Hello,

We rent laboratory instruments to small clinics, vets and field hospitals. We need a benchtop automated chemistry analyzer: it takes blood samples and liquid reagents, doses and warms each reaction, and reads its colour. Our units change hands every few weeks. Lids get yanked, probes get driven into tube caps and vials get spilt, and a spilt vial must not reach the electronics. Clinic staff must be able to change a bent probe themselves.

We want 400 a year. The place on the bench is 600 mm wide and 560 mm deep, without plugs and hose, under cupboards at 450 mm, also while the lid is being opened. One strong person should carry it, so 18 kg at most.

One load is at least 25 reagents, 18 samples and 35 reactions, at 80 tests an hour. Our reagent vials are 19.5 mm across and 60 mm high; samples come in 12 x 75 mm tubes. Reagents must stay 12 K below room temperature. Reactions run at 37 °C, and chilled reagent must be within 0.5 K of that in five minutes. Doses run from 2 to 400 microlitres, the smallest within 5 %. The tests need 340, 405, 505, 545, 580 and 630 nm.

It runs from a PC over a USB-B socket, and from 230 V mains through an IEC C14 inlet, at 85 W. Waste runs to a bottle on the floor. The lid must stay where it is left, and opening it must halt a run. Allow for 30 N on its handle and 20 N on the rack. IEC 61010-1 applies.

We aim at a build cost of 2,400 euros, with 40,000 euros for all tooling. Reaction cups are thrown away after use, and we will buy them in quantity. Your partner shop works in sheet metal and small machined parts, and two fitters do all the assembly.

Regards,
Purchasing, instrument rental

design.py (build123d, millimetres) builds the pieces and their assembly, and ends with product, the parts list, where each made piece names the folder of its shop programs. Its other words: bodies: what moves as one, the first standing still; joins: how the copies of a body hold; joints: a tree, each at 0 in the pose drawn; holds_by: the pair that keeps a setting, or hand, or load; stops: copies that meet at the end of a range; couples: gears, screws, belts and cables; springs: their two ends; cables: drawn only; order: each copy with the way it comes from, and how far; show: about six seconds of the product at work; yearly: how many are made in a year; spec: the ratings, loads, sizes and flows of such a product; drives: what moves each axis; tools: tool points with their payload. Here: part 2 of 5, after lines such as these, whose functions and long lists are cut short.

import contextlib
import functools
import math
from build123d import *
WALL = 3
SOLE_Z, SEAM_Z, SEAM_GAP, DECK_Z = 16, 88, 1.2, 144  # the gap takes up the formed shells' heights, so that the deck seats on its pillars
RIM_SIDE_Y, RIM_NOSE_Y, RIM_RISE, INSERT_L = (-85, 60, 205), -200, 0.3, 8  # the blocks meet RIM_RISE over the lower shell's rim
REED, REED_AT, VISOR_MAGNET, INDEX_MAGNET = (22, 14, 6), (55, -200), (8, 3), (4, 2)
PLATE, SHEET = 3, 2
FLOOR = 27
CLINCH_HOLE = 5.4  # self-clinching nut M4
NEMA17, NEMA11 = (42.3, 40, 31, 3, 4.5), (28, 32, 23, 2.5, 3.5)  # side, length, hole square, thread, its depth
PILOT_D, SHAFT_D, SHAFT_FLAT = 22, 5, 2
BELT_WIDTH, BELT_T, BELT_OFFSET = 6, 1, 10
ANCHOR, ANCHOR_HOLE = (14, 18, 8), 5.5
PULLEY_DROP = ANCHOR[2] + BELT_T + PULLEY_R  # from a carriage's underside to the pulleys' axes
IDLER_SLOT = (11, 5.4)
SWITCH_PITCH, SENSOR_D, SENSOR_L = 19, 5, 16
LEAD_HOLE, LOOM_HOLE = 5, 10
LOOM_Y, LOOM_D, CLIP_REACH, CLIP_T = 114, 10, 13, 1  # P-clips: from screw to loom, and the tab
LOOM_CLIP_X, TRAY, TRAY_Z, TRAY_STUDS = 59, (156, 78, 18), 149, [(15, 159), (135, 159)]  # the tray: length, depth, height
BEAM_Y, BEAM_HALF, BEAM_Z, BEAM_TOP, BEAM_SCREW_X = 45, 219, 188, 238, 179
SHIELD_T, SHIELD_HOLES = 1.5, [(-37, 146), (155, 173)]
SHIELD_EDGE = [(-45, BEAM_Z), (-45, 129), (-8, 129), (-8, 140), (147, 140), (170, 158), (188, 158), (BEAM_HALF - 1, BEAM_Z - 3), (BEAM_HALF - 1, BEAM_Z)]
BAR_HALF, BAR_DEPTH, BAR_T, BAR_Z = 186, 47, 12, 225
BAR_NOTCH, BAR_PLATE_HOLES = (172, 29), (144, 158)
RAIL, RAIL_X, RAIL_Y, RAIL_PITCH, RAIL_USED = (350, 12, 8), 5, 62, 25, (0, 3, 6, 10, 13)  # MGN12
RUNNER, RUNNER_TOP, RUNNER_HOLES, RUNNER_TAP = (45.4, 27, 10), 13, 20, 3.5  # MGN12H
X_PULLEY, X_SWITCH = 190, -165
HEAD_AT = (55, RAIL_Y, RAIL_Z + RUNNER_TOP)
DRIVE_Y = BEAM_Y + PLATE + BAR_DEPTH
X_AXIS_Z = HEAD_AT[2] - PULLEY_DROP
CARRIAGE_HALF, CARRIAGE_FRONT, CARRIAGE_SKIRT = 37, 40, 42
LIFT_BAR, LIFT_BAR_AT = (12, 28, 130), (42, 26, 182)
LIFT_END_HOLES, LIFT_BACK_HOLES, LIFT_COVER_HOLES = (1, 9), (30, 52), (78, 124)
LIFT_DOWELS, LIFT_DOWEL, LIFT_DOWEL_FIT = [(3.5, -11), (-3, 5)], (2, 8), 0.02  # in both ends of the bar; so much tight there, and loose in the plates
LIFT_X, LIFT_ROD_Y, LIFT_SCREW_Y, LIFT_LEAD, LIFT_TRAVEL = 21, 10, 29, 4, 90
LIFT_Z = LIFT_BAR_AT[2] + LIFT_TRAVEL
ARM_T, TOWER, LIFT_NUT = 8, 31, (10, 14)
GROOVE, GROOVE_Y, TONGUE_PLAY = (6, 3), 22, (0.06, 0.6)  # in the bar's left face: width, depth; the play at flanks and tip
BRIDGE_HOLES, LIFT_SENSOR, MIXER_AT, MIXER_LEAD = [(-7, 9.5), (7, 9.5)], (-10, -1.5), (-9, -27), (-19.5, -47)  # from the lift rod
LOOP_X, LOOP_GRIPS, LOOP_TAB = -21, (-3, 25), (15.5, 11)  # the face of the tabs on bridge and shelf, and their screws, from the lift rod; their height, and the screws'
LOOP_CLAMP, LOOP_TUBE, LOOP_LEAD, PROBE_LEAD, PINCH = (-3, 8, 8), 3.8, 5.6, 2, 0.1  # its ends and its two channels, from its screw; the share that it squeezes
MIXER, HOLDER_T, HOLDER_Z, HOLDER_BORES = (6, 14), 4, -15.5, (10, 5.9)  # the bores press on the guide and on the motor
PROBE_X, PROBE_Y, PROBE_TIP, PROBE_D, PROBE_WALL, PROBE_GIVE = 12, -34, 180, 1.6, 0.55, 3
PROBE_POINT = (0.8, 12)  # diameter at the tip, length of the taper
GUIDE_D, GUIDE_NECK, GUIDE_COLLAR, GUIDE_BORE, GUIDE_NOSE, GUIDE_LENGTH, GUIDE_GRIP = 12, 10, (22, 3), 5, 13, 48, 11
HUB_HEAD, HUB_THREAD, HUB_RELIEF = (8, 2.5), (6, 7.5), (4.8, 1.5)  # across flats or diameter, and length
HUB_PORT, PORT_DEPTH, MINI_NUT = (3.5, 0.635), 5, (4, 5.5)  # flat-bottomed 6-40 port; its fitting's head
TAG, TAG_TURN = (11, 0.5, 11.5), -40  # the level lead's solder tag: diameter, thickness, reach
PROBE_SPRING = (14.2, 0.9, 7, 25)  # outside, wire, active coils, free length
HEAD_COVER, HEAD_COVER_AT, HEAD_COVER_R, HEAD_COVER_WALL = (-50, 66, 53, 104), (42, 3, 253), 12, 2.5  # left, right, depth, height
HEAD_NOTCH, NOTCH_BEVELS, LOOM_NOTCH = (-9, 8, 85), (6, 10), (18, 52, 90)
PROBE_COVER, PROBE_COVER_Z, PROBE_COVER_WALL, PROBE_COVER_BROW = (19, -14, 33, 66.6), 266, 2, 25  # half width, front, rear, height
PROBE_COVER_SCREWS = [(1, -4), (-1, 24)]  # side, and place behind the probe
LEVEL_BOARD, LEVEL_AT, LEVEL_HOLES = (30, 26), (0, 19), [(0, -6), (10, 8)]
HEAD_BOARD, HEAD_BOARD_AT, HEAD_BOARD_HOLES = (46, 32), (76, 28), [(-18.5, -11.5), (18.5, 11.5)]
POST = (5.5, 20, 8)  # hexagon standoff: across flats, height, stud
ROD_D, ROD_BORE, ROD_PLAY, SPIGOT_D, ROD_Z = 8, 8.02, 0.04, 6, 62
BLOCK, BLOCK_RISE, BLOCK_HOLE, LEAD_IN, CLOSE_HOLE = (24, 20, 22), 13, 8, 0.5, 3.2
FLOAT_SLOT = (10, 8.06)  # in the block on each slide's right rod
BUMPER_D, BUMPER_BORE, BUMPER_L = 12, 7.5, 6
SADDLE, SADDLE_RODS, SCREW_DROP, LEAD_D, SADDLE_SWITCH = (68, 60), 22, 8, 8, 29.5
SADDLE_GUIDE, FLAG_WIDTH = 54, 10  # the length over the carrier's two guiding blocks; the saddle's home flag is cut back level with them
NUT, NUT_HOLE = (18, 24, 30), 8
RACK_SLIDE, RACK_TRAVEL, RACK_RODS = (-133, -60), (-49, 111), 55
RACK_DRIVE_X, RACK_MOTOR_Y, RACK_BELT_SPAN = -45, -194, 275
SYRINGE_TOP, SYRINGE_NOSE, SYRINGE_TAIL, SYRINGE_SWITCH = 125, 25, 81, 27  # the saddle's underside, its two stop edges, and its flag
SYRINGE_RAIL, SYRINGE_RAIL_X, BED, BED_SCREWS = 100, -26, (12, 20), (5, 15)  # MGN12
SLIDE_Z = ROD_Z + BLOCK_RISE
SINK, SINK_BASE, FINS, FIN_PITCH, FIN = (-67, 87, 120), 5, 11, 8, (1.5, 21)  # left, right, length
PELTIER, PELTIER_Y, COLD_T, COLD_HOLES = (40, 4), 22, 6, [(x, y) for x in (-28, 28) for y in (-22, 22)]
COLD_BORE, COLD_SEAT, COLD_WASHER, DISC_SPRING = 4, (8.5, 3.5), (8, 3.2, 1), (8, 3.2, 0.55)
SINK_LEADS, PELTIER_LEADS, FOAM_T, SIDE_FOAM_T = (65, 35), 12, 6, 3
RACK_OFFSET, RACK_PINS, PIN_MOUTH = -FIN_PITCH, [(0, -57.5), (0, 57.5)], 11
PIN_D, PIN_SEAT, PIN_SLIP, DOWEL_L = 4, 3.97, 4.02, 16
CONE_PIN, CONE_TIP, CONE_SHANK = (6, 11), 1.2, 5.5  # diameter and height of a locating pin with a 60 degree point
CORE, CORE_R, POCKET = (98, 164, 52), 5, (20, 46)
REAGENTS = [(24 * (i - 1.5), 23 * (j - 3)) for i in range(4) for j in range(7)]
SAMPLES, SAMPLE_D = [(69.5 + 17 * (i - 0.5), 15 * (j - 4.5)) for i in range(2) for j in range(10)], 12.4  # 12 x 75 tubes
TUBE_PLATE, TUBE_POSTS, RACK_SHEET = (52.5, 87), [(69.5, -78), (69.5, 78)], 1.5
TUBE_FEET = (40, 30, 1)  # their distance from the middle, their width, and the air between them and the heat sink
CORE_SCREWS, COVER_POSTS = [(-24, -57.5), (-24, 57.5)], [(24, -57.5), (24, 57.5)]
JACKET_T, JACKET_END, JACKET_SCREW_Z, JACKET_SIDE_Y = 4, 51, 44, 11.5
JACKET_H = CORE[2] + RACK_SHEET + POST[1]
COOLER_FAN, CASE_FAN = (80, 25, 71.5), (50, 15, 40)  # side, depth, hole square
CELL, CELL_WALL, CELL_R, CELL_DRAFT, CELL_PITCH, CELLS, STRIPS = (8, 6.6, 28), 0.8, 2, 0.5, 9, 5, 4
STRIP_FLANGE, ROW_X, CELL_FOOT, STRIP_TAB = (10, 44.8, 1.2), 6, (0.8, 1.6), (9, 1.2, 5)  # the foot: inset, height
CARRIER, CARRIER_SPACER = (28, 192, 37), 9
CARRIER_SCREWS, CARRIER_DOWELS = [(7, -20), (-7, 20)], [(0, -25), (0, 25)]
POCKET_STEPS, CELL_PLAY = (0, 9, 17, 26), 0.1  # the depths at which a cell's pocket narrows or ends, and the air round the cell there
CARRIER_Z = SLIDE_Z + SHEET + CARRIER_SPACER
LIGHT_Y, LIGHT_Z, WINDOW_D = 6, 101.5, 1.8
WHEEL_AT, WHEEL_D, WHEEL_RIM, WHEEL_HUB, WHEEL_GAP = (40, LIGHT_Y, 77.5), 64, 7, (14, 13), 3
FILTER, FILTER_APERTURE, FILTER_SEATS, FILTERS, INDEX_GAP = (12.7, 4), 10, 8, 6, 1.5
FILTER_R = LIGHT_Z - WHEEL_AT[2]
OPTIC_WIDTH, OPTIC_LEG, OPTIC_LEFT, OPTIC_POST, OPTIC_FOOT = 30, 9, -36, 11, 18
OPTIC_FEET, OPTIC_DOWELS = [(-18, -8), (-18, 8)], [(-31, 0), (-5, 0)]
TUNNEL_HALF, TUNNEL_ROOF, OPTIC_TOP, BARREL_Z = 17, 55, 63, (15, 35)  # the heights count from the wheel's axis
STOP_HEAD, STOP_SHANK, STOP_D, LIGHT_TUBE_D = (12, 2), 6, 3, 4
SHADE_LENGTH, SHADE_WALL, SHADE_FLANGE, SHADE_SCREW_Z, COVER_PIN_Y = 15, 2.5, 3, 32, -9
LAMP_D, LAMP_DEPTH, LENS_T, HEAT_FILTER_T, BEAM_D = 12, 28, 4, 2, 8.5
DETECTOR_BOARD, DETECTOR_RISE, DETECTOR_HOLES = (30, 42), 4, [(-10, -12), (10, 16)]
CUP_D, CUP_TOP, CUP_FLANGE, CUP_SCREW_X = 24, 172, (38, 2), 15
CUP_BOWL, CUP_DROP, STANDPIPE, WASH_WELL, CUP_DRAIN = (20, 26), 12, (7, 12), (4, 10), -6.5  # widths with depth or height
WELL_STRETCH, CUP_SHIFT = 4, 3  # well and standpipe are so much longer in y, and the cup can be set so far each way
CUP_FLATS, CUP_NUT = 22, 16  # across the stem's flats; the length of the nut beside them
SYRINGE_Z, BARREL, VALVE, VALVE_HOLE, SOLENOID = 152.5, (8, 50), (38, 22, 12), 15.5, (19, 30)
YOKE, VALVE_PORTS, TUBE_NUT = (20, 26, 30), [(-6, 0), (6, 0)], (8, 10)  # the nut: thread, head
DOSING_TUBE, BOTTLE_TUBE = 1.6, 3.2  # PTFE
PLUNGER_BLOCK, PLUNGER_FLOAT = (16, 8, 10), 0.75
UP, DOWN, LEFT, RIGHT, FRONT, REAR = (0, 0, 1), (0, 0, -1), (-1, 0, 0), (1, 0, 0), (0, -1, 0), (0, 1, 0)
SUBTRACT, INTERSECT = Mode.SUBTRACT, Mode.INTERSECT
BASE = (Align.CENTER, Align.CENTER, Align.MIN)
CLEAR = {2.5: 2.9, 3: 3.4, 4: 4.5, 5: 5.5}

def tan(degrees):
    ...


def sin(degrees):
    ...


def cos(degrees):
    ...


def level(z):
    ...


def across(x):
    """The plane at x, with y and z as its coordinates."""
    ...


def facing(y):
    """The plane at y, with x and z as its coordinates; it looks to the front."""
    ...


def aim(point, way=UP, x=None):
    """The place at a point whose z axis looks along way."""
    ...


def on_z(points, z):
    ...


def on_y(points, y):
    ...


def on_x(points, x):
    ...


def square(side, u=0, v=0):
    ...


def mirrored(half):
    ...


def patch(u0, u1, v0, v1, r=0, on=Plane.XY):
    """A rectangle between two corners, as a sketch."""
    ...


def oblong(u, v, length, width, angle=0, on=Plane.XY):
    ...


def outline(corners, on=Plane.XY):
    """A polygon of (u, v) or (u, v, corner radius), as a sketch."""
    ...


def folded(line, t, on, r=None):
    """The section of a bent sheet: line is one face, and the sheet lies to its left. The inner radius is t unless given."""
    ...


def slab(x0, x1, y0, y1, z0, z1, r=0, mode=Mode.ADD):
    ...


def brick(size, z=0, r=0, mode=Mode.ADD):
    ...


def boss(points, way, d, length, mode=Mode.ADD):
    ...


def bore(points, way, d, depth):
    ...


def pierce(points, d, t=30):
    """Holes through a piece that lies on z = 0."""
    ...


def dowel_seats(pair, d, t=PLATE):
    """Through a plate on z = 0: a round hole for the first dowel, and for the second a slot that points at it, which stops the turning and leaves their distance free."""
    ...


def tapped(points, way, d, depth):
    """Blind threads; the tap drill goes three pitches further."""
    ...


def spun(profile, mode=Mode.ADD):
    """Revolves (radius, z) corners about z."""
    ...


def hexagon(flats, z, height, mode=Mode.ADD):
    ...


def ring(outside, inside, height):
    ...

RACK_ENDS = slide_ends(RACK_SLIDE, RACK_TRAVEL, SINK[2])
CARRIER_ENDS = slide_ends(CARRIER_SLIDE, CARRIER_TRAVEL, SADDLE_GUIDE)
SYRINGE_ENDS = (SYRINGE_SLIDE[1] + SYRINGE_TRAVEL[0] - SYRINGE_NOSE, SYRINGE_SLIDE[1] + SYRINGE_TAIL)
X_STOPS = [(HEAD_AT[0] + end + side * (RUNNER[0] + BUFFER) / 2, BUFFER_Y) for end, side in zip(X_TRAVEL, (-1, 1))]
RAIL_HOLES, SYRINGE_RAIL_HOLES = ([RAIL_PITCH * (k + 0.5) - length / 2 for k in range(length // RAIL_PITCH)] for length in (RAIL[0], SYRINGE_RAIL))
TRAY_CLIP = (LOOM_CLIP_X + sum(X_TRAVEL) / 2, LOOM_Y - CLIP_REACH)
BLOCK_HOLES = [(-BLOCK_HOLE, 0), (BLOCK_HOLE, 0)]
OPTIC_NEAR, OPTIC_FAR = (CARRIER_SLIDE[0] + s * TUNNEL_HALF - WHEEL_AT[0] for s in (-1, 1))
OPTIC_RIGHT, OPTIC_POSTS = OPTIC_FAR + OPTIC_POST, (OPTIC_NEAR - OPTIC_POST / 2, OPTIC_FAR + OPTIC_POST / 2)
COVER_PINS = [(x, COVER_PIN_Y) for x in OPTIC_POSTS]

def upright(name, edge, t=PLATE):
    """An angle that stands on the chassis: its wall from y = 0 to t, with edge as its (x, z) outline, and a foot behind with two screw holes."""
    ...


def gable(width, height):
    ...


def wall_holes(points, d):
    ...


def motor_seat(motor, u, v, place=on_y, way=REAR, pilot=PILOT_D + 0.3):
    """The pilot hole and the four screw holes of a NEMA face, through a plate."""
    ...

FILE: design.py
def make_loom_tray():
    """The trough behind the apron that the loom's lower run rolls out in."""
    length, depth, height = TRAY
    with BuildPart() as tray:
        extrude(folded([(0, height), (0, 0), (depth, 0), (depth, 14)], SHEET, across(0)), length)
        bore([(x, 0, z - TRAY_Z) for x, z in TRAY_STUDS], REAR, CLEAR[4], SHEET)
        pierce([(TRAY_CLIP[0], TRAY_CLIP[1] - BEAM_Y - PLATE)], CLINCH_HOLE, SHEET)
    return tray.part


def make_shield():
    with BuildPart() as shield:
        extrude(outline([(x, z - BEAM_Z, 1) for x, z in SHIELD_EDGE]), SHIELD_T)
        pierce([(x, z - BEAM_Z) for x, z in SHIELD_HOLES], CLEAR[4])
    return shield.part


def make_rail_bar():
    """Lies behind the beam; the origin is the middle of its front face."""
    front = BEAM_Y + PLATE
    with BuildPart() as bar:
        extrude(outline(mirrored([(BAR_HALF, 0), (BAR_HALF, BAR_NOTCH[1]), (*BAR_NOTCH, 6), (BAR_NOTCH[0], BAR_DEPTH)])), BAR_T / 2, both=True)
        bore([(RAIL_X + RAIL_HOLES[k], RAIL_Y - front, BAR_T / 2) for k in RAIL_USED] + [(x, y - front, BAR_T / 2) for x, y in X_STOPS], DOWN, 3, BAR_T)
        tapped([(k * BEAM_SCREW_X, 0, 0) for k in (-1, 0, 1)], REAR, 4, 9)
        tapped([(s * x, BAR_DEPTH, 0) for s in (-1, 1) for x in BAR_PLATE_HOLES], FRONT, 4, 9)
    return bar.part


X_SWITCH_AT = (X_SWITCH + X_PULLEY, HEAD_AT[2] + SHEET / 2 - X_AXIS_Z)
X_LEAD_AT = (X_SWITCH_AT[0] + 12, X_SWITCH_AT[1] + 8)


def make_x_motor_plate():
    """About the motor's axis; its underside looks to the rear."""
    with BuildPart() as plate:
        reach = X_PULLEY - BAR_PLATE_HOLES[0]
        extrude(outline([(-23, -23, 3), (reach + 8, -23, 3), (reach + 8, 10, 3), (reach, 10, 1), (reach, 34, 3), (-23, 34, 3)]), PLATE)
        motor_seat(NEMA17, 0, 0, on_z, UP)
        pierce([(X_PULLEY - x, BAR_Z - X_AXIS_Z) for x in BAR_PLATE_HOLES], CLEAR[4])
        pierce([(X_SWITCH_AT[0], X_SWITCH_AT[1] + s * SWITCH_PITCH / 2) for s in (-1, 1)], 3)
        pierce([X_LEAD_AT], LEAD_HOLE)
    return plate.part


def make_x_idler_plate():
    with BuildPart() as plate:
        slab(BAR_PLATE_HOLES[0] - X_PULLEY - 8, 13, -12, 12, 0, PLATE, 3)
        extrude(oblong(0, 0, *IDLER_SLOT), PLATE, mode=SUBTRACT)
        pierce([(x - X_PULLEY, BAR_Z - X_AXIS_Z) for x in BAR_PLATE_HOLES], CLEAR[4])
    return plate.part


ANCHOR_HOLES = [(0, -ANCHOR_HOLE), (0, ANCHOR_HOLE)]


def make_belt_anchor():
    with BuildPart() as anchor:
        brick(ANCHOR)
        pierce(ANCHOR_HOLES, CLEAR[3])
    return anchor.part


def make_belt_clamp():
    with BuildPart() as clamp:
        brick((*ANCHOR[:2], PLATE), r=1)
        pierce(ANCHOR_HOLES, 3)
    return clamp.part


# ---------------------------------------------------------------- head

X_BELT_Y = DRIVE_Y - BELT_OFFSET
LIFT_BACK = [(LIFT_BAR_AT[0] - HEAD_AT[0], LIFT_BAR_AT[2] + z - HEAD_AT[2]) for z in LIFT_BACK_HOLES]
LIFT_ENDS = [(LIFT_BAR_AT[0] - LIFT_X, LIFT_BAR_AT[1] + y - LIFT_ROD_Y) for y in LIFT_END_HOLES]  # from the lift rod, like the next six
LIFT_PINS = [(LIFT_BAR_AT[0] + x - LIFT_X, LIFT_BAR_AT[1] + y - LIFT_ROD_Y) for x, y in LIFT_DOWELS]
LIFT_NUT_AT = (0, LIFT_SCREW_Y - LIFT_ROD_Y)
GUIDE_AT = (PROBE_X - LIFT_X, PROBE_Y - LIFT_ROD_Y)
LEVEL_SCREWS = [(GUIDE_AT[0] + LEVEL_AT[0] + x, GUIDE_AT[1] + LEVEL_AT[1] + y) for x, y in LEVEL_HOLES]
HEAD_BOARD_SCREWS = [(HEAD_BOARD_AT[0] + x - LIFT_X, HEAD_BOARD_AT[1] + y - LIFT_ROD_Y) for x, y in HEAD_BOARD_HOLES]
CRASH_SENSOR = (GUIDE_AT[0] + 10, GUIDE_AT[1])
LOOM_EAR = (LOOM_CLIP_X - HEAD_AT[0], LOOM_Y - CLIP_REACH - RAIL_Y)
ARM_HALF = PROBE_COVER[0] - PROBE_COVER_WALL - 0.1


def make_head_carriage():
    """Lies on the rail's block and hangs down in front of the beam; its rear left corner is the home flag, and an ear holds the loom."""
    front, rear, ear = CARRIAGE_FRONT - RAIL_Y, X_BELT_Y - RAIL_Y + ANCHOR[1] / 2, LOOM_EAR[1] + 7
    with BuildPart() as carriage:
        extrude(folded([(ear, SHEET), (front, SHEET), (front, -CARRIAGE_SKIRT)], SHEET, across(0)), CARRIAGE_HALF, both=True)
        slab(-CARRIAGE_HALF, LOOM_EAR[0] - 7, rear, ear, 0, SHEET, mode=SUBTRACT)
        slab(-CARRIAGE_HALF, -15, rear - 4, rear, 0, SHEET, mode=SUBTRACT)
        pierce([LOOM_EAR], CLINCH_HOLE, SHEET)
        pierce(square(RUNNER_HOLES) + [(x, X_BELT_Y - RAIL_Y + y) for x, y in ANCHOR_HOLES], CLEAR[3], SHEET)
        bore(on_y(LIFT_BACK, front), REAR, CLEAR[3], SHEET)
        bore([(27, front, -17)], REAR, 4.5, SHEET)
    return carriage.part


def make_lift_bar():
    """Its groove guides the carriage's tongue, and two dowels in each end keep the rod parallel to that groove."""
    left, y = -LIFT_BAR[0] / 2, GROOVE_Y - LIFT_BAR_AT[1]
    with BuildPart() as bar:
        brick(LIFT_BAR)
        slab(left, left + GROOVE[1], y - GROOVE[0] / 2, y + GROOVE[0] / 2, 0, LIFT_BAR[2], mode=SUBTRACT)
        for z, way in ((0, UP), (LIFT_BAR[2], DOWN)):
            tapped(on_z([(0, v) for v in LIFT_END_HOLES], z), way, 3, 8)
            bore(on_z(LIFT_DOWELS, z), way, LIFT_DOWEL[0] - LIFT_DOWEL_FIT, LIFT_DOWEL[1] - PLATE + 1)
        tapped([(0, LIFT_BAR[1] / 2, z) for z in LIFT_BACK_HOLES], FRONT, 3, 8)
        tapped([(0, -LIFT_BAR[1] / 2, z) for z in LIFT_COVER_HOLES], REAR, 3, 8)
    return bar.part


def make_lift_foot():
    with BuildPart() as foot:
        slab(-7, LIFT_ENDS[0][0] + LIFT_BAR[0] / 2, -7, CARRIAGE_FRONT - LIFT_ROD_Y, 0, PLATE, 2)
        pierce([(0, 0)], SPIGOT_D)
        pierce(LIFT_ENDS, CLEAR[3])
        dowel_seats(LIFT_PINS, LIFT_DOWEL[0] + LIFT_DOWEL_FIT)
    return foot.part


def loop_clamp_place(end):
    """Where the clamp of the z loop lies on the bridge's tab (0) or the shelf's (1); its channels are outermost."""
    return aim((LOOP_X, LOOP_GRIPS[end], LOOP_TAB[1]), LEFT, (FRONT, REAR)[end])


def loop_tab(end):
    """An arm on a plate's left edge, bent up and tapped for the loop's clamp."""
    near, far = ((loop_clamp_place(end) * Pos(u, 0)).position.Y for u in LOOP_CLAMP[:2])
    extrude(folded([(LOOP_X, LOOP_TAB[0]), (LOOP_X, 0), (LOOP_X + 3 * PLATE, 0)], PLATE, facing(max(near, far))), abs(far - near))
    bore([loop_clamp_place(end).position], RIGHT, 2.5, PLATE)


LOOP_CHANNELS = {LOOP_TUBE: DOSING_TUBE, LOOP_LEAD: PROBE_LEAD}


def make_loop_clamp():
    """z = 0 is the face that it is screwed to; its two channels pinch the dosing tube and the probe's lead."""
    near, far, width = LOOP_CLAMP
    with BuildPart() as clamp:
        slab(near, far, -width / 2, width / 2, 0, PLATE)
        for u, d in LOOP_CHANNELS.items():
            slab(u - d / 2, u + d / 2, -width / 2, width / 2, 0, d * (1 - PINCH), mode=SUBTRACT)
        pierce([(0, 0)], CLEAR[2.5])
    return clamp.part


def make_lift_shelf():
    """Closes the top of the lift bar, and carries the motor, the head board and the fixed end of the z loop."""
    with BuildPart() as shelf:
        extrude(outline([(-14.5, -7, 2), (10, -7, 2), (10, 2, 2), (79, 2, 3), (79, 35, 3), (-14.5, 35, 1)]), PLATE)
        loop_tab(1)
        motor_seat(NEMA11, *LIFT_NUT_AT, on_z, UP, PILOT_D + 0.5)
        pierce([(0, 0)], SPIGOT_D)
        pierce([LIFT_SENSOR], SENSOR_D + 0.1)
        pierce(LIFT_ENDS, CLEAR[3])
        dowel_seats(LIFT_PINS, LIFT_DOWEL[0] + LIFT_DOWEL_FIT)
        pierce(HEAD_BOARD_SCREWS, 3)
    return shelf.part


def rod(span, screwed=False):
    """A guide rod whose spigots sit in two plates, span apart; if screwed, the far spigot is pressed in and the near one is drawn up by a screw."""
    r, slip = (ROD_D - ROD_PLAY) / 2, (SPIGOT_D - 0.03) / 2
    end = lambda spigot, length: [(0, -length), (spigot - 0.3, -length), (spigot, 0.3 - length), (spigot, 0), (r - 0.3, 0), (r, 0.3)]
    near, far = (end(slip, PLATE - 0.3), end(slip + 0.03, PLATE)) if screwed else [end(slip, PLATE)] * 2
    with BuildPart() as piece:
        spun(near + [(x, span - z) for x, z in far[::-1]])
        if screwed:
            tapped([(0, 0, 0.3 - PLATE)], UP, 4, 9)
    return piece.part


def make_lift_rod():
    return rod(LIFT_BAR[2])


def make_lift_carriage():
    """About the lift rod: a tower that slides on the rod, and the arm that holds the probe. A short tongue in the bar's groove keeps it from turning, and guides it in no other way."""
    x, y = GUIDE_AT
    flank, tip = 11, LIFT_BAR_AT[0] - LIFT_BAR[0] / 2 + GROOVE[1] - LIFT_X - TONGUE_PLAY[1]
    near, far = (GROOVE_Y - LIFT_ROD_Y + s * (GROOVE[0] - TONGUE_PLAY[0]) / 2 for s in (-1, 1))
    with BuildPart() as carriage:
        extrude(outline([(-flank, -8, 2), (x + ARM_HALF, -8), (flank, 0), (flank, 28, 2), (-flank, 28, 2)]), TOWER)
        extrude(outline([(0, 0), (flank, 0), (flank, near, 3.5), (tip, near), (tip, far), (flank, far, 3.5), (flank, 24), (0, 24)]), ARM_T)
        extrude(outline([(x - ARM_HALF, y - 11, 5), (x + ARM_HALF, y - 11, 5), (x + ARM_HALF, 0), (-flank, 0), (-flank, -12, 3.5), (x - ARM_HALF, -12, 2)]), ARM_T)
        pierce([(0, 0)], ROD_BORE, TOWER)
        pierce([LIFT_NUT_AT], 6, TOWER)
        bore([(*LIFT_NUT_AT, TOWER)], DOWN, *LIFT_NUT)
        pierce([GUIDE_AT], GUIDE_D + 0.02)
        pierce([MIXER_AT], MIXER[0] + 2)
        tapped(on_z(BRIDGE_HOLES, TOWER), DOWN, 3, 8)
        for side, behind in PROBE_COVER_SCREWS:
            tapped([(x + side * ARM_HALF, y + behind, ARM_T / 2)], (-side, 0, 0), 3, 7)
    return carriage.part


def make_probe_bridge():
    """Seats the probe's spring, carries the level board and the moving end of the z loop, and shuts the lift nut in."""
    with BuildPart() as bridge:
        extrude(outline([(-24.5, -52, 3), (6, -52, 3), (6, -9, 2), (11, -7, 2), (11, 27, 2), (-13.5, 27, 2), (-13.5, -14.5, 1), (-24.5, -14.5, 2)]), PLATE)
        loop_tab(0)
        pierce([(0, 0)], ROD_D + 0.6)
        pierce([LIFT_NUT_AT], 6)
        pierce([GUIDE_AT], GUIDE_NECK + 0.3)
        pierce([CRASH_SENSOR], SENSOR_D + 0.1)
        pierce([MIXER_LEAD], LEAD_HOLE)
        pierce(BRIDGE_HOLES, CLEAR[3])
        pierce(LEVEL_SCREWS, 3)
    return bridge.part


GUIDE_TOP = GUIDE_LENGTH - ARM_T - GUIDE_NOSE


def make_probe_guide():
    """The insulating sleeve of the probe. z = 0 is under its collar; its shoulder meets the bridge, the probe's hub screws into an insert in its neck, and its nose centres the tip."""
    r, neck, nose = (GUIDE_D - 0.06) / 2, GUIDE_NECK / 2, -ARM_T - GUIDE_NOSE
    shoulder, top, seat, step = TOWER - ARM_T - PROBE_GIVE, GUIDE_TOP, (HOLDER_BORES[0] + 0.08) / 2, HOLDER_Z + HOLDER_T
    with BuildPart() as guide:
        spun([(0, nose), (seat - 1, nose), (seat, nose + 1), (seat, step), (r, step), (r, 0), (GUIDE_COLLAR[0] / 2, 0), (GUIDE_COLLAR[0] / 2, GUIDE_COLLAR[1]), (r, GUIDE_COLLAR[1]),
              (r, shoulder), (neck, shoulder), (neck, top - 0.4), (neck - 0.4, top), (0, top)])
        bore([(0, 0, top)], DOWN, HUB_THREAD[0] + 1, INSERT_L + 1)
        spun([(0, top), (GUIDE_BORE / 2, top), (GUIDE_BORE / 2, nose + GUIDE_GRIP), (0, nose + GUIDE_GRIP - GUIDE_BORE / 2 / tan(59))], SUBTRACT)
        bore([(0, 0, nose)], UP, PROBE_D + 0.05, GUIDE_GRIP)
    return guide.part


def make_probe_hub():
    """Brazed on the probe, which ends flush with the floor of its port. z = 0 is the shoulder that sets the probe's height and pinches the level lead's tag."""
    (flats, height), (d, length), (neck, relief), (port, pitch) = HUB_HEAD, HUB_THREAD, HUB_RELIEF, HUB_PORT
    with BuildPart() as hub:
        hexagon(flats, 0, height)
        spun([(0, -length), (d / 2 - 0.6, -length), (d / 2, 0.6 - length), (d / 2, -relief), (neck / 2, -relief), (neck / 2, 0), (0, 0)])
        bore([(0, 0, height)], DOWN, port, PORT_DEPTH - 1)
        bore([(0, 0, height)], DOWN, round(port - pitch, 1), PORT_DEPTH)
        bore([(0, 0, height)], DOWN, PROBE_D + 0.05, height + length)
    return hub.part


HUB_Z = LIFT_Z + ARM_T + GUIDE_TOP + TAG[1]
PROBE_LENGTH = HUB_Z + HUB_HEAD[1] - PORT_DEPTH - PROBE_TIP
SPRING_FITTED = TOWER - ARM_T - GUIDE_COLLAR[1] - SHEET


def make_probe():
    """A 0.5 bore and a fine point, so that a dose leaves as a jet."""
    bore_r, (tip, taper) = PROBE_D / 2 - PROBE_WALL, PROBE_POINT
    with BuildPart() as probe:
        spun([(bore_r, 0), (tip / 2, 0), (PROBE_D / 2, taper), (PROBE_D / 2, PROBE_LENGTH), (bore_r, PROBE_LENGTH)])
    return probe.part


MIXER_REACH = MIXER_AT[1] - GUIDE_AT[1]


def make_mixer_holder():
    """Pressed on the guide's nose, so that the motor shakes the sprung guide alone; near 200 Hz the probe swings in resonance."""
    with BuildPart() as holder:
        extrude(outline(mirrored([(8.5, -8.5, 6), (8.5, 5, 6), (5.5, MIXER_REACH + 5.5, 4)])), HOLDER_T)
        pierce([(0, 0)], HOLDER_BORES[0])
        pierce([(0, MIXER_REACH)], HOLDER_BORES[1])
    return holder.part


def make_crash_flag():
    """The spring's lower seat, and the bright face that the collision sensor looks at."""
    return ring(GUIDE_COLLAR[0], GUIDE_D + 0.3, SHEET)


def make_probe_spring():
    return ring(PROBE_SPRING[0], PROBE_SPRING[0] - 2 * PROBE_SPRING[1], SPRING_FITTED)  # the room that its coils take


def head_cover_form(wall):
    left, right, depth, height = HEAD_COVER
    with BuildPart() as form:
        slab(left + wall, right - wall, wall, depth - wall, 0, height - wall)
        fillet([e for e in form.edges() if e.center().Z > 1], HEAD_COVER_R - wall)
    return form.part


HEAD_COVER_SCREWS = [(0, LIFT_BAR_AT[2] + z - HEAD_COVER_AT[2]) for z in LIFT_COVER_HOLES]


def make_head_cover():
    """The origin is on the lower edge of its face, in line with the lift bar."""
    reach, left, (edge, depth, _), (front, side) = LIFT_BAR_AT[1] - LIFT_BAR[1] / 2 - HEAD_COVER_AT[1], HEAD_COVER[0], HEAD_NOTCH, NOTCH_BEVELS
    with BuildPart() as cover:
        add(head_cover_form(0))
        add(head_cover_form(HEAD_COVER_WALL), mode=SUBTRACT)
        slab(left, edge, 0, depth, 0, HEAD_NOTCH[2], mode=SUBTRACT)
        extrude(outline([(edge, 0), (edge + front, 0), (edge, front)], facing(HEAD_COVER_WALL)), HEAD_COVER_WALL, mode=SUBTRACT)
        extrude(outline([(depth, 0), (depth + side, 0), (depth, side)], across(left)), HEAD_COVER_R, mode=SUBTRACT)
        slab(*LOOM_NOTCH[:2], HEAD_COVER[2] - 10, HEAD_COVER[2], 0, LOOM_NOTCH[2], mode=SUBTRACT)
        boss(on_y(HEAD_COVER_SCREWS, 1), REAR, 9, reach - 1)
        bore(on_y(HEAD_COVER_SCREWS, 0), REAR, CLEAR[3], reach)
    return cover.part


def probe_cover_form(wall):
    half, front, rear, height = PROBE_COVER
    with BuildPart() as form:
        extrude(outline([(front + wall, 0), (rear, 0), (rear, height - wall), (front + wall, height - wall, PROBE_COVER_BROW - wall)], across(0)), half - wall, both=True)
        fillet([e for e in form.edges() if abs(e.center().X) > 1 and e.center().Z > 1 and e.center().Y < rear - 1], 6 - wall)
    return form.part


PROBE_COVER_SIDES = [((side * PROBE_COVER[0], behind, LIFT_Z + ARM_T / 2 - PROBE_COVER_Z), (side, 0, 0)) for side, behind in PROBE_COVER_SCREWS]
PROBE_COVER_TOP = (LEVEL_AT[0] + LEVEL_HOLES[0][0], LEVEL_AT[1] + LEVEL_HOLES[0][1], PROBE_COVER[3])


def make_probe_cover():
    """About the probe's axis; open behind and below."""
    with BuildPart() as cover:
        add(probe_cover_form(0))
        add(probe_cover_form(PROBE_COVER_WALL), mode=SUBTRACT)
        for seat, way in PROBE_COVER_SIDES:
            bore([seat], (-way[0], 0, 0), CLEAR[3], PROBE_COVER_WALL)
        bore([PROBE_COVER_TOP], DOWN, CLEAR[3], 4)
    return cover.part


# ---------------------------------------------------------------- slides

def make_slide_rod():
    return rod(RACK_ENDS[1] - RACK_ENDS[0], screwed=True)


def slide_block(floating):
    """z = 0 is its top, which the carriage lies on."""
    with BuildPart() as block:
        brick(BLOCK, -BLOCK[2])
        with BuildSketch(facing(0)):
            with Locations((0, -BLOCK_RISE)):
                SlotOverall(*FLOAT_SLOT) if floating else Circle(ROD_BORE / 2)
        extrude(amount=BLOCK[1] / 2, both=True, mode=SUBTRACT)
        chamfer([edge for face in block.faces().filter_by(Axis.Y) for edge in face.inner_wires()[0].edges()], LEAD_IN)
        tapped(on_z(BLOCK_HOLES, 0), DOWN, 3, 8)
        if floating:
            tapped(on_z(BLOCK_HOLES, -BLOCK[2]), UP, 3, 6.5)
    return block.part


def make_slide_block():
    """Two of them on the left rod guide a slide."""
    return slide_block(False)


def make_floating_block():
    """Only keeps the slide from rolling: the right rod may lie 1 to either side in its slot. The threads below take a ribbon clamp."""
    return slide_block(True)


def make_bumper():
    return ring(BUMPER_D, BUMPER_BORE, BUMPER_L)


def block_places(rods, length):
    """Two blocks on the left rod, length over both, and one on the right rod."""
    reach = (length - BLOCK[1]) / 2
    return [(-rods, -reach), (-rods, reach), (rods, 0)]


def block_screws(rods, length):
    return [(x + s * BLOCK_HOLE, y) for x, y in block_places(rods, length) for s in (-1, 1)]


def rod_holes(rods):
    wall_holes([(s * rods, ROD_Z - FLOOR) for s in (-1, 1)], SPIGOT_D)


RACK_AXIS_Z, RACK_SWITCH_Z = SLIDE_Z - PULLEY_DROP, ROD_Z + 3
RACK_BELT_X = RACK_DRIVE_X - BELT_OFFSET


def rack_bracket(name, switch):
    with BuildPart() as bracket:
        upright(name, gable(2 * RACK_RODS + 20, SLIDE_Z - 3 - FLOOR))
        rod_holes(RACK_RODS)
        if switch:
            wall_holes([(s * SWITCH_PITCH / 2, RACK_SWITCH_Z - FLOOR) for s in (-1, 1)], 3)
    return bracket.part


def make_rack_front_bracket():
    return rack_bracket("Rack front bracket", True)


def make_rack_rear_bracket():
    return rack_bracket("Rack rear bracket", False)

def make_rack_motor_bracket():
    with BuildPart() as bracket:
        upright("Rack motor bracket", gable(44, RACK_AXIS_Z + 22 - FLOOR))
        motor_seat(NEMA17, 0, RACK_AXIS_Z - FLOOR)
    return bracket.part


def make_rack_idler_bracket():
    with BuildPart() as bracket:
        upright("Rack idler bracket", gable(36, RACK_AXIS_Z + 12 - FLOOR))
        extrude(oblong(0, RACK_AXIS_Z - FLOOR, *IDLER_SLOT, on=facing(PLATE)), PLATE, mode=SUBTRACT)
    return bracket.part


CARRIER_AXIS_Z, SYRINGE_AXIS_Z = (top - BLOCK_RISE - SCREW_DROP for top in (SLIDE_Z, SYRINGE_TOP))


def make_carrier_front_bracket():
    """Holds both rods and the lead screw's bush; an ear carries the home switch."""
    top, half, flag = ROD_Z + 10 - FLOOR, SADDLE[0] / 2 + 2, SLIDE_Z + SHEET / 2 - FLOOR
    with BuildPart() as bracket:
        upright("Carrier front bracket", [(half, top, 3), (13 - half, top, 2), (13 - half, flag + 14, 2), (-half, flag + 14, 2)])
        rod_holes(SADDLE_RODS)
        wall_holes([(0, CARRIER_AXIS_Z - FLOOR)], LEAD_D + 2)
        wall_holes([(-SADDLE_SWITCH, flag + s * SWITCH_PITCH / 2) for s in (-1, 1)], 3)
    return bracket.part


def make_carrier_rear_bracket():
    with BuildPart() as bracket:
        upright("Carrier rear bracket", gable(SADDLE[0], ROD_Z + 14 - FLOOR))
        rod_holes(SADDLE_RODS)
        motor_seat(NEMA17, 0, CARRIER_AXIS_Z - FLOOR)
    return bracket.part


NUT_HOLES = [(0, -NUT_HOLE), (0, NUT_HOLE)]


def make_saddle():
    """Joins three slide blocks and the nut, and takes the carrier's dowels; the step in its front edge is the home flag."""
    right, rear = SADDLE[0] / 2, SADDLE[1] / 2
    inner, flag = right - FLAG_WIDTH, -SADDLE_GUIDE / 2
    with BuildPart() as saddle:
        extrude(outline([(-right, -rear, 1), (inner, -rear, 1), (inner, flag, 1), (right, flag, 1), (right, rear, 1), (-right, rear, 1)]), SHEET)
        pierce(block_screws(SADDLE_RODS, SADDLE_GUIDE), CLOSE_HOLE)
        pierce(NUT_HOLES + CARRIER_SCREWS, CLEAR[3])
        dowel_seats(CARRIER_DOWELS, PIN_SLIP, SHEET)
    return saddle.part


BED_Z, BED_LENGTH = SYRINGE_TOP - RUNNER_TOP - BED[1], SYRINGE_ENDS[1] - SYRINGE_ENDS[0]
BED_HOLES = [(SYRINGE_RAIL_X, BED_Z + z - FLOOR) for z in BED_SCREWS]
BED_RAIL_Y = SYRINGE_RAIL / 2 + 1
BED_RAIL_SCREWS = [(0, BED_RAIL_Y + y) for y in SYRINGE_RAIL_HOLES[::3]]
VALVE_TOP = 5.5  # over the syringe's axis


def make_syringe_bed():
    """Carries the rail, and ties the pump's two brackets together against the screw's thrust."""
    with BuildPart() as bed:
        slab(-BED[0] / 2, BED[0] / 2, 0, BED_LENGTH, 0, BED[1])
        tapped(on_z(BED_RAIL_SCREWS, BED[1]), DOWN, 3, 7.5)
        for y, way in ((0, REAR), (BED_LENGTH, FRONT)):
            tapped([(0, y, z) for z in BED_SCREWS], way, 4, 8)
    return bed.part


def make_syringe_front_bracket():
    with BuildPart() as bracket:
        upright("Syringe front bracket", gable(SADDLE[0], SYRINGE_TOP + 6 - FLOOR))
        wall_holes([(0, SYRINGE_AXIS_Z - FLOOR)], LEAD_D + 2)
        wall_holes(BED_HOLES, CLEAR[4])
    return bracket.part


def make_syringe_rear_bracket():
    """Carries the motor, and the home switch at the empty end. Its fork rises through the deck and backs the valve, level with the syringe."""
    shoulder, axis, side, gap = DECK_Z - WALL - 1.5 - FLOOR, SYRINGE_Z - FLOOR, VALVE[0] / 2 + 1, 11
    with BuildPart() as bracket:
        upright("Syringe rear bracket", mirrored([(SADDLE[0] / 2, shoulder, 2), (side, shoulder, 0.5), (side, axis + VALVE_TOP, 2), (gap, axis + VALVE_TOP, 2), (gap, axis - VALVE_TOP, 3)]))
        motor_seat(NEMA17, 0, SYRINGE_AXIS_Z - FLOOR)
        wall_holes(BED_HOLES, CLEAR[4])
        wall_holes([(s * VALVE_HOLE, axis) for s in (-1, 1)], 3)
        wall_holes([(SYRINGE_SWITCH, SYRINGE_TOP + SHEET / 2 + s * SWITCH_PITCH / 2 - FLOOR) for s in (-1, 1)], 3)
    return bracket.part


def make_syringe_saddle():
    """Joins rail block, nut and yoke. Its two tails meet the rear bracket 1 before the plunger would meet the glass; beside them is the home flag."""
    nose, tail, left, fork, flag = -SYRINGE_NOSE, SYRINGE_TAIL, SYRINGE_RAIL_X - 15, SOLENOID[0] / 2 + 2, SYRINGE_SWITCH + 4
    with BuildPart() as saddle:
        extrude(outline([(left, nose, 2), (13, nose, 2), (13, 15), (flag, 45), (flag, tail - 4, 1), (21, tail - 4, 1), (21, tail), (fork, tail), (fork, tail - 24, 5),
                         (-fork, tail - 24, 5), (-fork, tail), (-21, tail), (-21, 45), (left, 15)]), SHEET)
        pierce(square(RUNNER_HOLES, SYRINGE_RAIL_X) + NUT_HOLES, CLEAR[3])
    return saddle.part


# ---------------------------------------------------------------- rack and cooler

SINK_SEAT = (FINS - 1) / 2 * FIN_PITCH + 2  # where the blocks' seats begin


def sink_section(stock=0):
    """The extrusion's outline as (x, z) corners; z = 0 is under its base. Top and seats have stock for milling."""
    (left, right, _), (t, height) = SINK, FIN
    fins = [corner for k in range(FINS) for x in [(k - (FINS - 1) / 2) * FIN_PITCH] for corner in ((x - t / 2, 0), (x - t / 2, -height), (x + t / 2, -height), (x + t / 2, 0))]
    if stock:
        fins = [(-SINK_SEAT, -stock), (-SINK_SEAT, 0), *fins, (SINK_SEAT, 0), (SINK_SEAT, -stock)]
    return [(left, -stock), *fins, (right, -stock), (right, SINK_BASE + stock), (left, SINK_BASE + stock)]


SINK_ANCHOR = [(RACK_BELT_X - RACK_SLIDE[0] + y, x) for x, y in ANCHOR_HOLES]
FAN_SCREWS = square(COOLER_FAN[2])[::3]


def make_heat_sink():
    """Also the rack's carriage; its middle fin is the home flag."""
    with BuildPart() as sink:
        extrude(outline(sink_section(), facing(0)), SINK[2] / 2, both=True)
        pierce(block_screws(RACK_RODS, SINK[2]) + SINK_ANCHOR, CLEAR[3])
        pierce([(RACK_OFFSET + x, y) for x, y in COLD_HOLES], 3)
        pierce(FAN_SCREWS, 4)
        pierce([SINK_LEADS], LOOM_HOLE)
    return sink.part


def make_cooler_foam():
    """Closed-cell foam under the whole cold plate, which squeezes it by a third. It nests the two Peltier modules, with slits for their leads."""
    half, t, (width, length) = PELTIER[0] / 2 + 0.1, FOAM_T, (side + 4 for side in CORE[:2])
    with BuildPart() as foam:
        brick((width, length, t), r=CORE_R + 2)
        for y in (-PELTIER_Y, PELTIER_Y):
            slab(-half, half, y - half, y + half, 0, t, mode=SUBTRACT)
            slab(0, width, y + PELTIER_LEADS - 3, y + PELTIER_LEADS + 3, 0, t, mode=SUBTRACT)
        pierce(COLD_HOLES, 6)
        pierce([(x - RACK_OFFSET, y) for x, y in block_screws(RACK_RODS, SINK[2])], 7)
    return foam.part


def make_rack_foam():
    """Covers the core's fourth side, toward the sample tubes."""
    with BuildPart() as foam:
        brick((CORE[1] - 2 * CORE_R, CORE[2] - 1, SIDE_FOAM_T))
    return foam.part


def make_locating_pin():
    """z = 0 is its shoulder; the shank is pressed in."""
    r, height, shank = CONE_PIN[0] / 2, CONE_PIN[1], PIN_D / 2
    with BuildPart() as pin:
        spun([(0, -CONE_SHANK), (shank - 0.3, -CONE_SHANK), (shank, 0.3 - CONE_SHANK), (shank, 0), (r, 0), (r, height - (r - CONE_TIP / 2) / tan(30)), (CONE_TIP / 2, height), (0, height)])
    return pin.part


THERMISTOR = (3, 10)


def make_cold_plate():
    with BuildPart() as plate:
        brick((*CORE[:2], COLD_T), r=CORE_R)
        pierce(COLD_HOLES, COLD_BORE)
        bore(on_z(COLD_HOLES, COLD_T), DOWN, *COLD_SEAT)
        pierce(RACK_PINS, PIN_SEAT)
        bore([(0, CORE[1] / 2, COLD_T / 2)], FRONT, THERMISTOR[0] + 0.1, THERMISTOR[1])
    return plate.part


PIN_SOCKET = (CONE_PIN[0] + 0.2, CONE_PIN[1] + 1)


def make_rack_core():
    """Its two funnels find the pins from 4 aside."""
    with BuildPart() as core:
        brick(CORE, r=CORE_R)
        bore(on_z(REAGENTS, CORE[2]), DOWN, *POCKET)
        bore(on_z(RACK_PINS, 0), UP, *PIN_SOCKET)
        with Locations(*RACK_PINS):
            Cone(PIN_MOUTH / 2, 0, PIN_MOUTH / 2 / tan(30), align=BASE, mode=SUBTRACT)
        tapped([(-CORE[0] / 2, JACKET_SIDE_Y, JACKET_SCREW_Z)], RIGHT, 3, 7)
        tapped(on_z(CORE_SCREWS + COVER_POSTS, CORE[2]), DOWN, 3, 8)
        for s in (-1, 1):
            tapped([(0, s * CORE[1] / 2, JACKET_SCREW_Z)], (0, -s, 0), 3, 7)
    return core.part


def make_rack_jacket():
    """An insulating wall round three sides of the core."""
    left, half = -CORE[0] / 2 - JACKET_T, CORE[1] / 2 + JACKET_T
    with BuildPart() as jacket:
        extrude(folded([(JACKET_END, half), (left, half), (left, -half), (JACKET_END, -half)], JACKET_T, level(0), CORE_R), JACKET_H)
        bore([(0, -half, JACKET_SCREW_Z)], REAR, CLEAR[3], 2 * half)
        bore([(left, JACKET_SIDE_Y, JACKET_SCREW_Z)], RIGHT, CLEAR[3], JACKET_T)
    return jacket.part


def make_rack_top_plate():
    with BuildPart() as plate:
        slab(0.5 - CORE[0] / 2, TUBE_PLATE[1], 0.5 - CORE[1] / 2, CORE[1] / 2 - 0.5, 0, RACK_SHEET, CORE_R)
        pierce(REAGENTS, POCKET[0] + 0.2)
        pierce(SAMPLES, SAMPLE_D)
        pierce(CORE_SCREWS + COVER_POSTS + TUBE_POSTS, CLEAR[3])
    return plate.part


def tube_shelf(d):
    with BuildPart() as plate:
        slab(*TUBE_PLATE, 0.5 - CORE[1] / 2, CORE[1] / 2 - 0.5, 0, RACK_SHEET, CORE_R)
        pierce(SAMPLES, d)
        pierce(TUBE_POSTS, CLEAR[3])
    return plate.part


def make_tube_plate():
    return tube_shelf(SAMPLE_D)


def make_tube_floor():
    """Two feet, bent down from its outer edge, end just above the heat sink and keep a hand on the tubes from tipping the rack."""
    edge, (place, width, air) = TUBE_PLATE[1], TUBE_FEET
    end = air - PELTIER[1] - COLD_T - (CORE[2] - 2 * (POST[1] + RACK_SHEET))
    with BuildPart() as plate:
        add(tube_shelf(6))
        slab(edge - 2 * RACK_SHEET, edge + 1, -CORE[1], CORE[1], 0, RACK_SHEET, mode=SUBTRACT)
        for y in (-place, place):
            extrude(folded([(edge, end), (edge, RACK_SHEET), (edge - 5, RACK_SHEET)], RACK_SHEET, facing(y)), width / 2, both=True)
    return plate.part


def make_rack_cover():
    left, half, r = -CORE[0] / 2 - JACKET_T, CORE[1] / 2 + JACKET_T, CORE_R + JACKET_T
    with BuildPart() as cover:
        extrude(outline([(left, -half, r), (JACKET_END, -half, 2), (JACKET_END, half, 2), (left, half, r)]), WALL)
        pierce(REAGENTS, 7)
        pierce(COVER_POSTS, 6.2)
    return cover.part


CELL_PLACES = [(0, (k - (CELLS - 1) / 2) * CELL_PITCH) for k in range(CELLS)]
ROWS = [(-ROW_X, -CELL_PITCH / 4), (ROW_X, CELL_PITCH / 4)]  # staggered: the light passes one row's cell and the other row's gap
STRIP_PLACES = [(x, y + (k - (STRIPS - 1) / 2) * CELLS * CELL_PITCH) for x, y in ROWS for k in range(STRIPS)]
POCKET_PLACES = [(x, y + cell) for x, y in STRIP_PLACES for _, cell in CELL_PLACES]
WINDOWS = sorted(y for _, y in POCKET_PLACES)
STRIP_RISE = CELL[2] - POCKET_STEPS[-1]  # of the flange over the carrier, as the cells stand on their pockets' floors


def cell_sections(y, wall, top):
    """A cell's plans from top to floor: drafted flanks, then a tapered foot that leads it into its pocket."""
    (width, length, depth), (inset, rise) = CELL, CELL_FOOT
    draft, floor = (depth - rise) * tan(CELL_DRAFT), wall * 1.25 - depth
    steps = [(top, wall), (rise - depth + wall / 4, wall + draft), (floor, wall + draft + inset * (1 - wall / rise))]
    return [patch(by - width / 2, width / 2 - by, y + by - length / 2, y + length / 2 - by, CELL_R - wall, level(z)) for z, by in steps]


def make_cuvette_strip():
    """Five cells under one flange, with a tab between two of them to lift it by; z = 0 is the flange's underside."""
    top, (width, t, height) = STRIP_FLANGE[2], STRIP_TAB
    with BuildPart() as strip:
        brick(STRIP_FLANGE, r=1)
        extrude(patch(-width / 2, width / 2, (CELL_PITCH - t) / 2, (CELL_PITCH + t) / 2, 0.4, level(top)), height, taper=1)
        for _, y in CELL_PLACES:
            loft(cell_sections(y, 0, 0), ruled=True)
            loft(cell_sections(y, CELL_WALL, top), ruled=True, mode=SUBTRACT)
    return strip.part


def pocket_plan(depth):
    """Width, length and corner radius of a cell's pocket, from the step at this depth down."""
    play = CELL_PLAY - (depth + STRIP_RISE) * tan(CELL_DRAFT)
    return round(CELL[0] + 2 * play, 2), round(CELL[1] + 2 * play, 2), CELL_R + CELL_PLAY


def make_cuvette_carrier():
    """Each cell stands in a pocket of its own, whose steps follow its draft, so that floor and four walls warm it: with a time constant
    of 50 s, chilled reagent is within 0.3 K of the block after four minutes, and only then is the sample dosed."""
    with BuildPart() as carrier:
        brick(CARRIER)
        for top, bottom in zip(POCKET_STEPS, POCKET_STEPS[1:]):
            with BuildSketch(level(CARRIER[2] - top)):
                with Locations(*POCKET_PLACES):
                    RectangleRounded(*pocket_plan(top))
            extrude(amount=top - bottom, mode=SUBTRACT)
        bore([(-CARRIER[0] / 2, y, LIGHT_Z - CARRIER_Z) for y in WINDOWS], RIGHT, WINDOW_D, CARRIER[0])
        tapped(on_z(CARRIER_SCREWS, 0), UP, 3, 6.5)
        bore(on_z(CARRIER_DOWELS, 0), UP, PIN_SEAT, DOWEL_L - CARRIER_SPACER - SHEET + 1)
        bore([(0, CARRIER[1] / 2, 5)], FRONT, THERMISTOR[0] + 0.1, THERMISTOR[1])
    return carrier.part


def make_carrier_spacer():
    return ring(8, CLEAR[3], CARRIER_SPACER)


INDEX_X = WHEEL_GAP + WHEEL_RIM / 2


def make_optical_block():
    """About the wheel's axis: a dowelled leg with the motor, the lamp's barrel, and a bridge over the wheel and the carrier to the detector."""
    floor, r, lamp, (low, high) = FLOOR - WHEEL_AT[2], 3.5, OPTIC_LEFT + LAMP_DEPTH, BARREL_Z
    near, far, post, arch = OPTIC_NEAR, OPTIC_FAR, OPTIC_NEAR - OPTIC_POST, high + 8
    with BuildPart() as block:
        side = [(0, floor), (0, high, r), (post, high, r), (post, low), (near, low), (near, TUNNEL_ROOF, r), (far, TUNNEL_ROOF, r), (far, 8), (OPTIC_RIGHT, 8), (OPTIC_RIGHT, OPTIC_TOP, 1),
                (post, OPTIC_TOP, 1), (post, arch, r), (-OPTIC_LEG, arch, 2), (-OPTIC_LEG, high, r), (OPTIC_LEFT, high), (OPTIC_LEFT, low), (-OPTIC_LEG, low),
                (-OPTIC_LEG, floor + OPTIC_FOOT, r), (OPTIC_LEFT, floor + OPTIC_FOOT), (OPTIC_LEFT, floor)]
        extrude(outline(side, facing(0)), OPTIC_WIDTH / 2, both=True)
        bore([(0, 0, 0)], LEFT, PILOT_D + 0.5, OPTIC_LEG)
        bore(on_x(square(NEMA11[2]), 0), LEFT, CLEAR[2.5], OPTIC_LEG)
        bore([(INDEX_X, 0, arch)], DOWN, SENSOR_D + 0.1, arch - high)
        bore([(OPTIC_LEFT, 0, FILTER_R)], RIGHT, LAMP_D + 0.1, LAMP_DEPTH)
        bore([(lamp, 0, FILTER_R)], RIGHT, BEAM_D, OPTIC_RIGHT - lamp)
        bore([(OPTIC_LEFT + 8, 0, high)], DOWN, 3, high - FILTER_R)
        tapped([(OPTIC_RIGHT, y, FILTER_R + z) for y, z in DETECTOR_HOLES], LEFT, 3, 6.5)
        for s in (-1, 1):
            tapped([(x, s * OPTIC_WIDTH / 2, SHADE_SCREW_Z) for x in OPTIC_POSTS], (0, -s, 0), 3, 6.5)
        tapped(on_z(OPTIC_FEET, floor), UP, 4, 11)
        bore(on_z(OPTIC_DOWELS, floor), UP, PIN_SEAT, DOWEL_L - PLATE + 1)
        bore(on_z(COVER_PINS, OPTIC_TOP), DOWN, PIN_SEAT, CONE_SHANK + 1.5)
    return block.part


def light_stop(length, d):
    """A black bush that is pressed into the beam's bore; z = 0 is under its head."""
    r, (head, t) = BEAM_D / 2 + 0.04, STOP_HEAD
    with BuildPart() as stop:
        spun([(d / 2, -t), (head / 2, -t), (head / 2, 0), (r, 0), (r, length - 0.5), (r - 0.5, length), (d / 2, length)])
    return stop.part


def make_aperture():
    """One stands before the filter and one before the photodiode. Its head masks the neighbouring windows, which begin 3.6 off the axis."""
    return light_stop(STOP_SHANK, STOP_D)


def make_light_tube():
    """Shuts the beam in from the filter to the carrier, and lights one window only."""
    return light_stop(OPTIC_NEAR - WHEEL_GAP - WHEEL_RIM - 1, LIGHT_TUBE_D)


SHADE_SCREWS = [(s * (TUNNEL_HALF + OPTIC_POST / 2), SHADE_SCREW_Z) for s in (-1, 1)]


def make_light_hood():
    """Lengthens the bridge to a tunnel that passes 1 from the carrier's sides, against room light and fingers; y = 0 is the block's face."""
    half, low, top = TUNNEL_HALF - STOP_HEAD[1], BARREL_Z[0], TUNNEL_ROOF + SHADE_WALL
    with BuildPart() as hood:
        slab(-TUNNEL_HALF - OPTIC_POST, TUNNEL_HALF + OPTIC_POST, 0, SHADE_FLANGE, low, top)
        slab(-half - SHADE_WALL, half + SHADE_WALL, 0, SHADE_LENGTH, low, top)
        slab(-half, half, 0, SHADE_LENGTH, low, TUNNEL_ROOF, mode=SUBTRACT)
        bore(on_y(SHADE_SCREWS, 0), REAR, CLEAR[3], SHADE_FLANGE)
    return hood.part


FILTER_PLACES = [(FILTER_R * sin(360 * k / FILTER_SEATS), FILTER_R * cos(360 * k / FILTER_SEATS)) for k in range(FILTER_SEATS)]
WHEEL_SCREW_Z = (WHEEL_RIM + WHEEL_HUB[1]) / 2
INDEX_WAY = Vector(sin(180 / FILTER_SEATS), cos(180 / FILTER_SEATS))
INDEX_SEAT = INDEX_WAY * (WHEEL_D / 2 - INDEX_MAGNET[1] - 0.2) + Vector(0, 0, WHEEL_RIM / 2)


def make_filter_wheel():
    """One magnet in its rim is the index. There the web between two seats shuts the beam off, for the dark reading."""
    with BuildPart() as wheel:
        spun([(SHAFT_D / 2 + 0.01, 0), (WHEEL_D / 2, 0), (WHEEL_D / 2, WHEEL_RIM), (WHEEL_HUB[0] / 2, WHEEL_RIM), (WHEEL_HUB[0] / 2, WHEEL_HUB[1]), (SHAFT_D / 2 + 0.01, WHEEL_HUB[1])])
        pierce(FILTER_PLACES, FILTER_APERTURE)
        pierce(FILTER_PLACES, FILTER[0] + 0.1, FILTER[1] + 1)
        bore([INDEX_SEAT], tuple(INDEX_WAY), INDEX_MAGNET[0] + 0.1, INDEX_MAGNET[1] + 1)
        bore([(0, 0, WHEEL_SCREW_Z)], RIGHT, 3, WHEEL_HUB[0] / 2)
    return wheel.part


# ---------------------------------------------------------------- liquids

YOKE_Z = SYRINGE_TOP + SHEET


def make_plunger_yoke():
    """Two fins that reach up through the deck to the plunger block."""
    width, length, height = YOKE
    with BuildPart() as yoke:
        extrude(folded([(-width / 2, height), (-width / 2, 0), (width / 2, 0), (width / 2, height)], SHEET, facing(0)), length / 2, both=True)
        extrude(outline(mirrored([(length / 2, -1), (length / 2, 12), (4.5, 14, 2), (4.5, height, 2)]), across(0)), width / 2, both=True, mode=INTERSECT)
        pierce(NUT_HOLES, CLEAR[3], SHEET)
        bore([(-width / 2, 0, SYRINGE_Z - YOKE_Z)], RIGHT, CLEAR[3], width)
    return yoke.part


def make_plunger_block():
    """About the plunger's axis. The plunger's screw floats in its wide hole, and is tightened last, with the syringe at home."""
    width, length, height = PLUNGER_BLOCK
    with BuildPart() as block:
        brick(PLUNGER_BLOCK, -height / 2)
        bore([(0, -length / 2, 0)], REAR, 3 + 2 * PLUNGER_FLOAT, length)
        bore([(-width / 2, 0, 0)], RIGHT, 3, width)
    return block.part


def stretched(width, z=0):
    """The plan of the wash well or of its standpipe."""
    return oblong(0, 0, width + WELL_STRETCH, width, 90, level(z))


def make_wash_cup():
    """z = 0 is the deck. The probe empties into the moat; then it flushes the well in the standpipe, which runs over into the moat and takes nothing back from it.
    The probe has no y axis, so the well is long that way, and the cup slides on its flats in the deck's notch until its screw is tightened."""
    r, top, (flange, t), floor = CUP_D / 2, CUP_TOP - DECK_Z, CUP_FLANGE, CUP_TOP - DECK_Z - CUP_BOWL[1]
    with BuildPart() as cup:
        spun([(0, -CUP_DROP), (r, -CUP_DROP), (r, 0), (flange / 2, 0), (flange / 2, t), (r, t), (r, top), (0, top)])
        for s in (-1, 1):
            slab(s * CUP_FLATS / 2, s * CUP_D, -r, r, -CUP_DROP, 0, mode=SUBTRACT)
        bore([(0, 0, top)], DOWN, *CUP_BOWL)
        extrude(stretched(STANDPIPE[0], floor), STANDPIPE[1])
        extrude(stretched(WASH_WELL[0], floor + STANDPIPE[1]), -WASH_WELL[1], mode=SUBTRACT)
        bore([(CUP_DRAIN, 0, floor)], DOWN, 6, floor + CUP_DROP)
        pierce([(CUP_SCREW_X, 0)], CLEAR[3], t)
    return cup.part


def make_cup_nut():
    """Lies under the deck along a flat of the wash cup's stem, which keeps it from turning."""
    with BuildPart() as nut:
        brick((2 * (CUP_SCREW_X - CUP_FLATS / 2 - 0.2), CUP_NUT, PLATE), r=1)
        pierce([(0, 0)], 3)
    return nut.part


# ---------------------------------------------------------------- bought units

def stepper(size, bore_d):
    """The case: its face on z = 0, its plug toward +y."""
    side, length, holes, d, depth = size
    cut = side / 2 - side / 10
    with BuildPart() as case:
        extrude(outline(mirrored([(cut, -side / 2), (side / 2, -cut), (side / 2, cut), (cut, side / 2)])), -length)
        boss([(0, 0, 0)], UP, PILOT_D, 2)
        slab(-7, 7, side / 2, side / 2 + 4, 1 - length, 9 - length)
        bore([(0, 0, 2)], DOWN, bore_d + 0.1, length - 1)
        bore(on_z(square(holes), 0), DOWN, d, depth)
    return case.part


def rotor(size, d, length, flat=False):
    with BuildPart() as shaft:
        spun([(0, 4 - size[1]), (d / 2, 4 - size[1]), (d / 2, length - 0.4), (d / 2 - 0.4, length), (0, length)])
        if flat:
            slab(SHAFT_FLAT, d, -d, d, 3, length, mode=SUBTRACT)
    return shaft.part


SCREW_LENGTHS = {"Carrier": CARRIER_ENDS[1] - CARRIER_ENDS[0] + 2 * PLATE, "Syringe": SYRINGE_ENDS[1] - SYRINGE_ENDS[0] + 2 * PLATE, "Lift": LIFT_BAR[2] + PLATE - 2}


def make_belt_motor():
    return stepper(NEMA17, SHAFT_D)


def make_belt_rotor():
    return rotor(NEMA17, SHAFT_D, 19, flat=True)


def make_screw_motor():
    return stepper(NEMA17, LEAD_D)


def make_small_motor():
    return stepper(NEMA11, SHAFT_D)


def make_carrier_screw():
    return rotor(NEMA17, LEAD_D, SCREW_LENGTHS["Carrier"])


def make_syringe_screw():
    return rotor(NEMA17, LEAD_D, SCREW_LENGTHS["Syringe"])


def make_lift_screw():
    return rotor(NEMA11, SHAFT_D, SCREW_LENGTHS["Lift"])


def make_wheel_rotor():
    return rotor(NEMA11, SHAFT_D, OPTIC_LEG + WHEEL_GAP + WHEEL_HUB[1], flat=True)


def make_nut_block():
    with BuildPart() as nut:
        brick(NUT, -NUT[2], 2)
        bore([(0, -NUT[1] / 2, -BLOCK_RISE - SCREW_DROP)], REAR, LEAD_D, NUT[1])
        bore(on_z(NUT_HOLES, 0), DOWN, 3, 9)
    return nut.part


def make_lift_nut():
    return ring(LIFT_NUT[0] + 0.05, SHAFT_D, LIFT_NUT[1])


def make_flanged_bush():
    with BuildPart() as bush:
        spun([(LEAD_D / 2 + 0.03, -PLATE), (LEAD_D / 2 + 1.02, -PLATE), (LEAD_D / 2 + 1.02, 0), (7.5, 0), (7.5, 1), (LEAD_D / 2 + 0.03, 1)])
    return bush.part
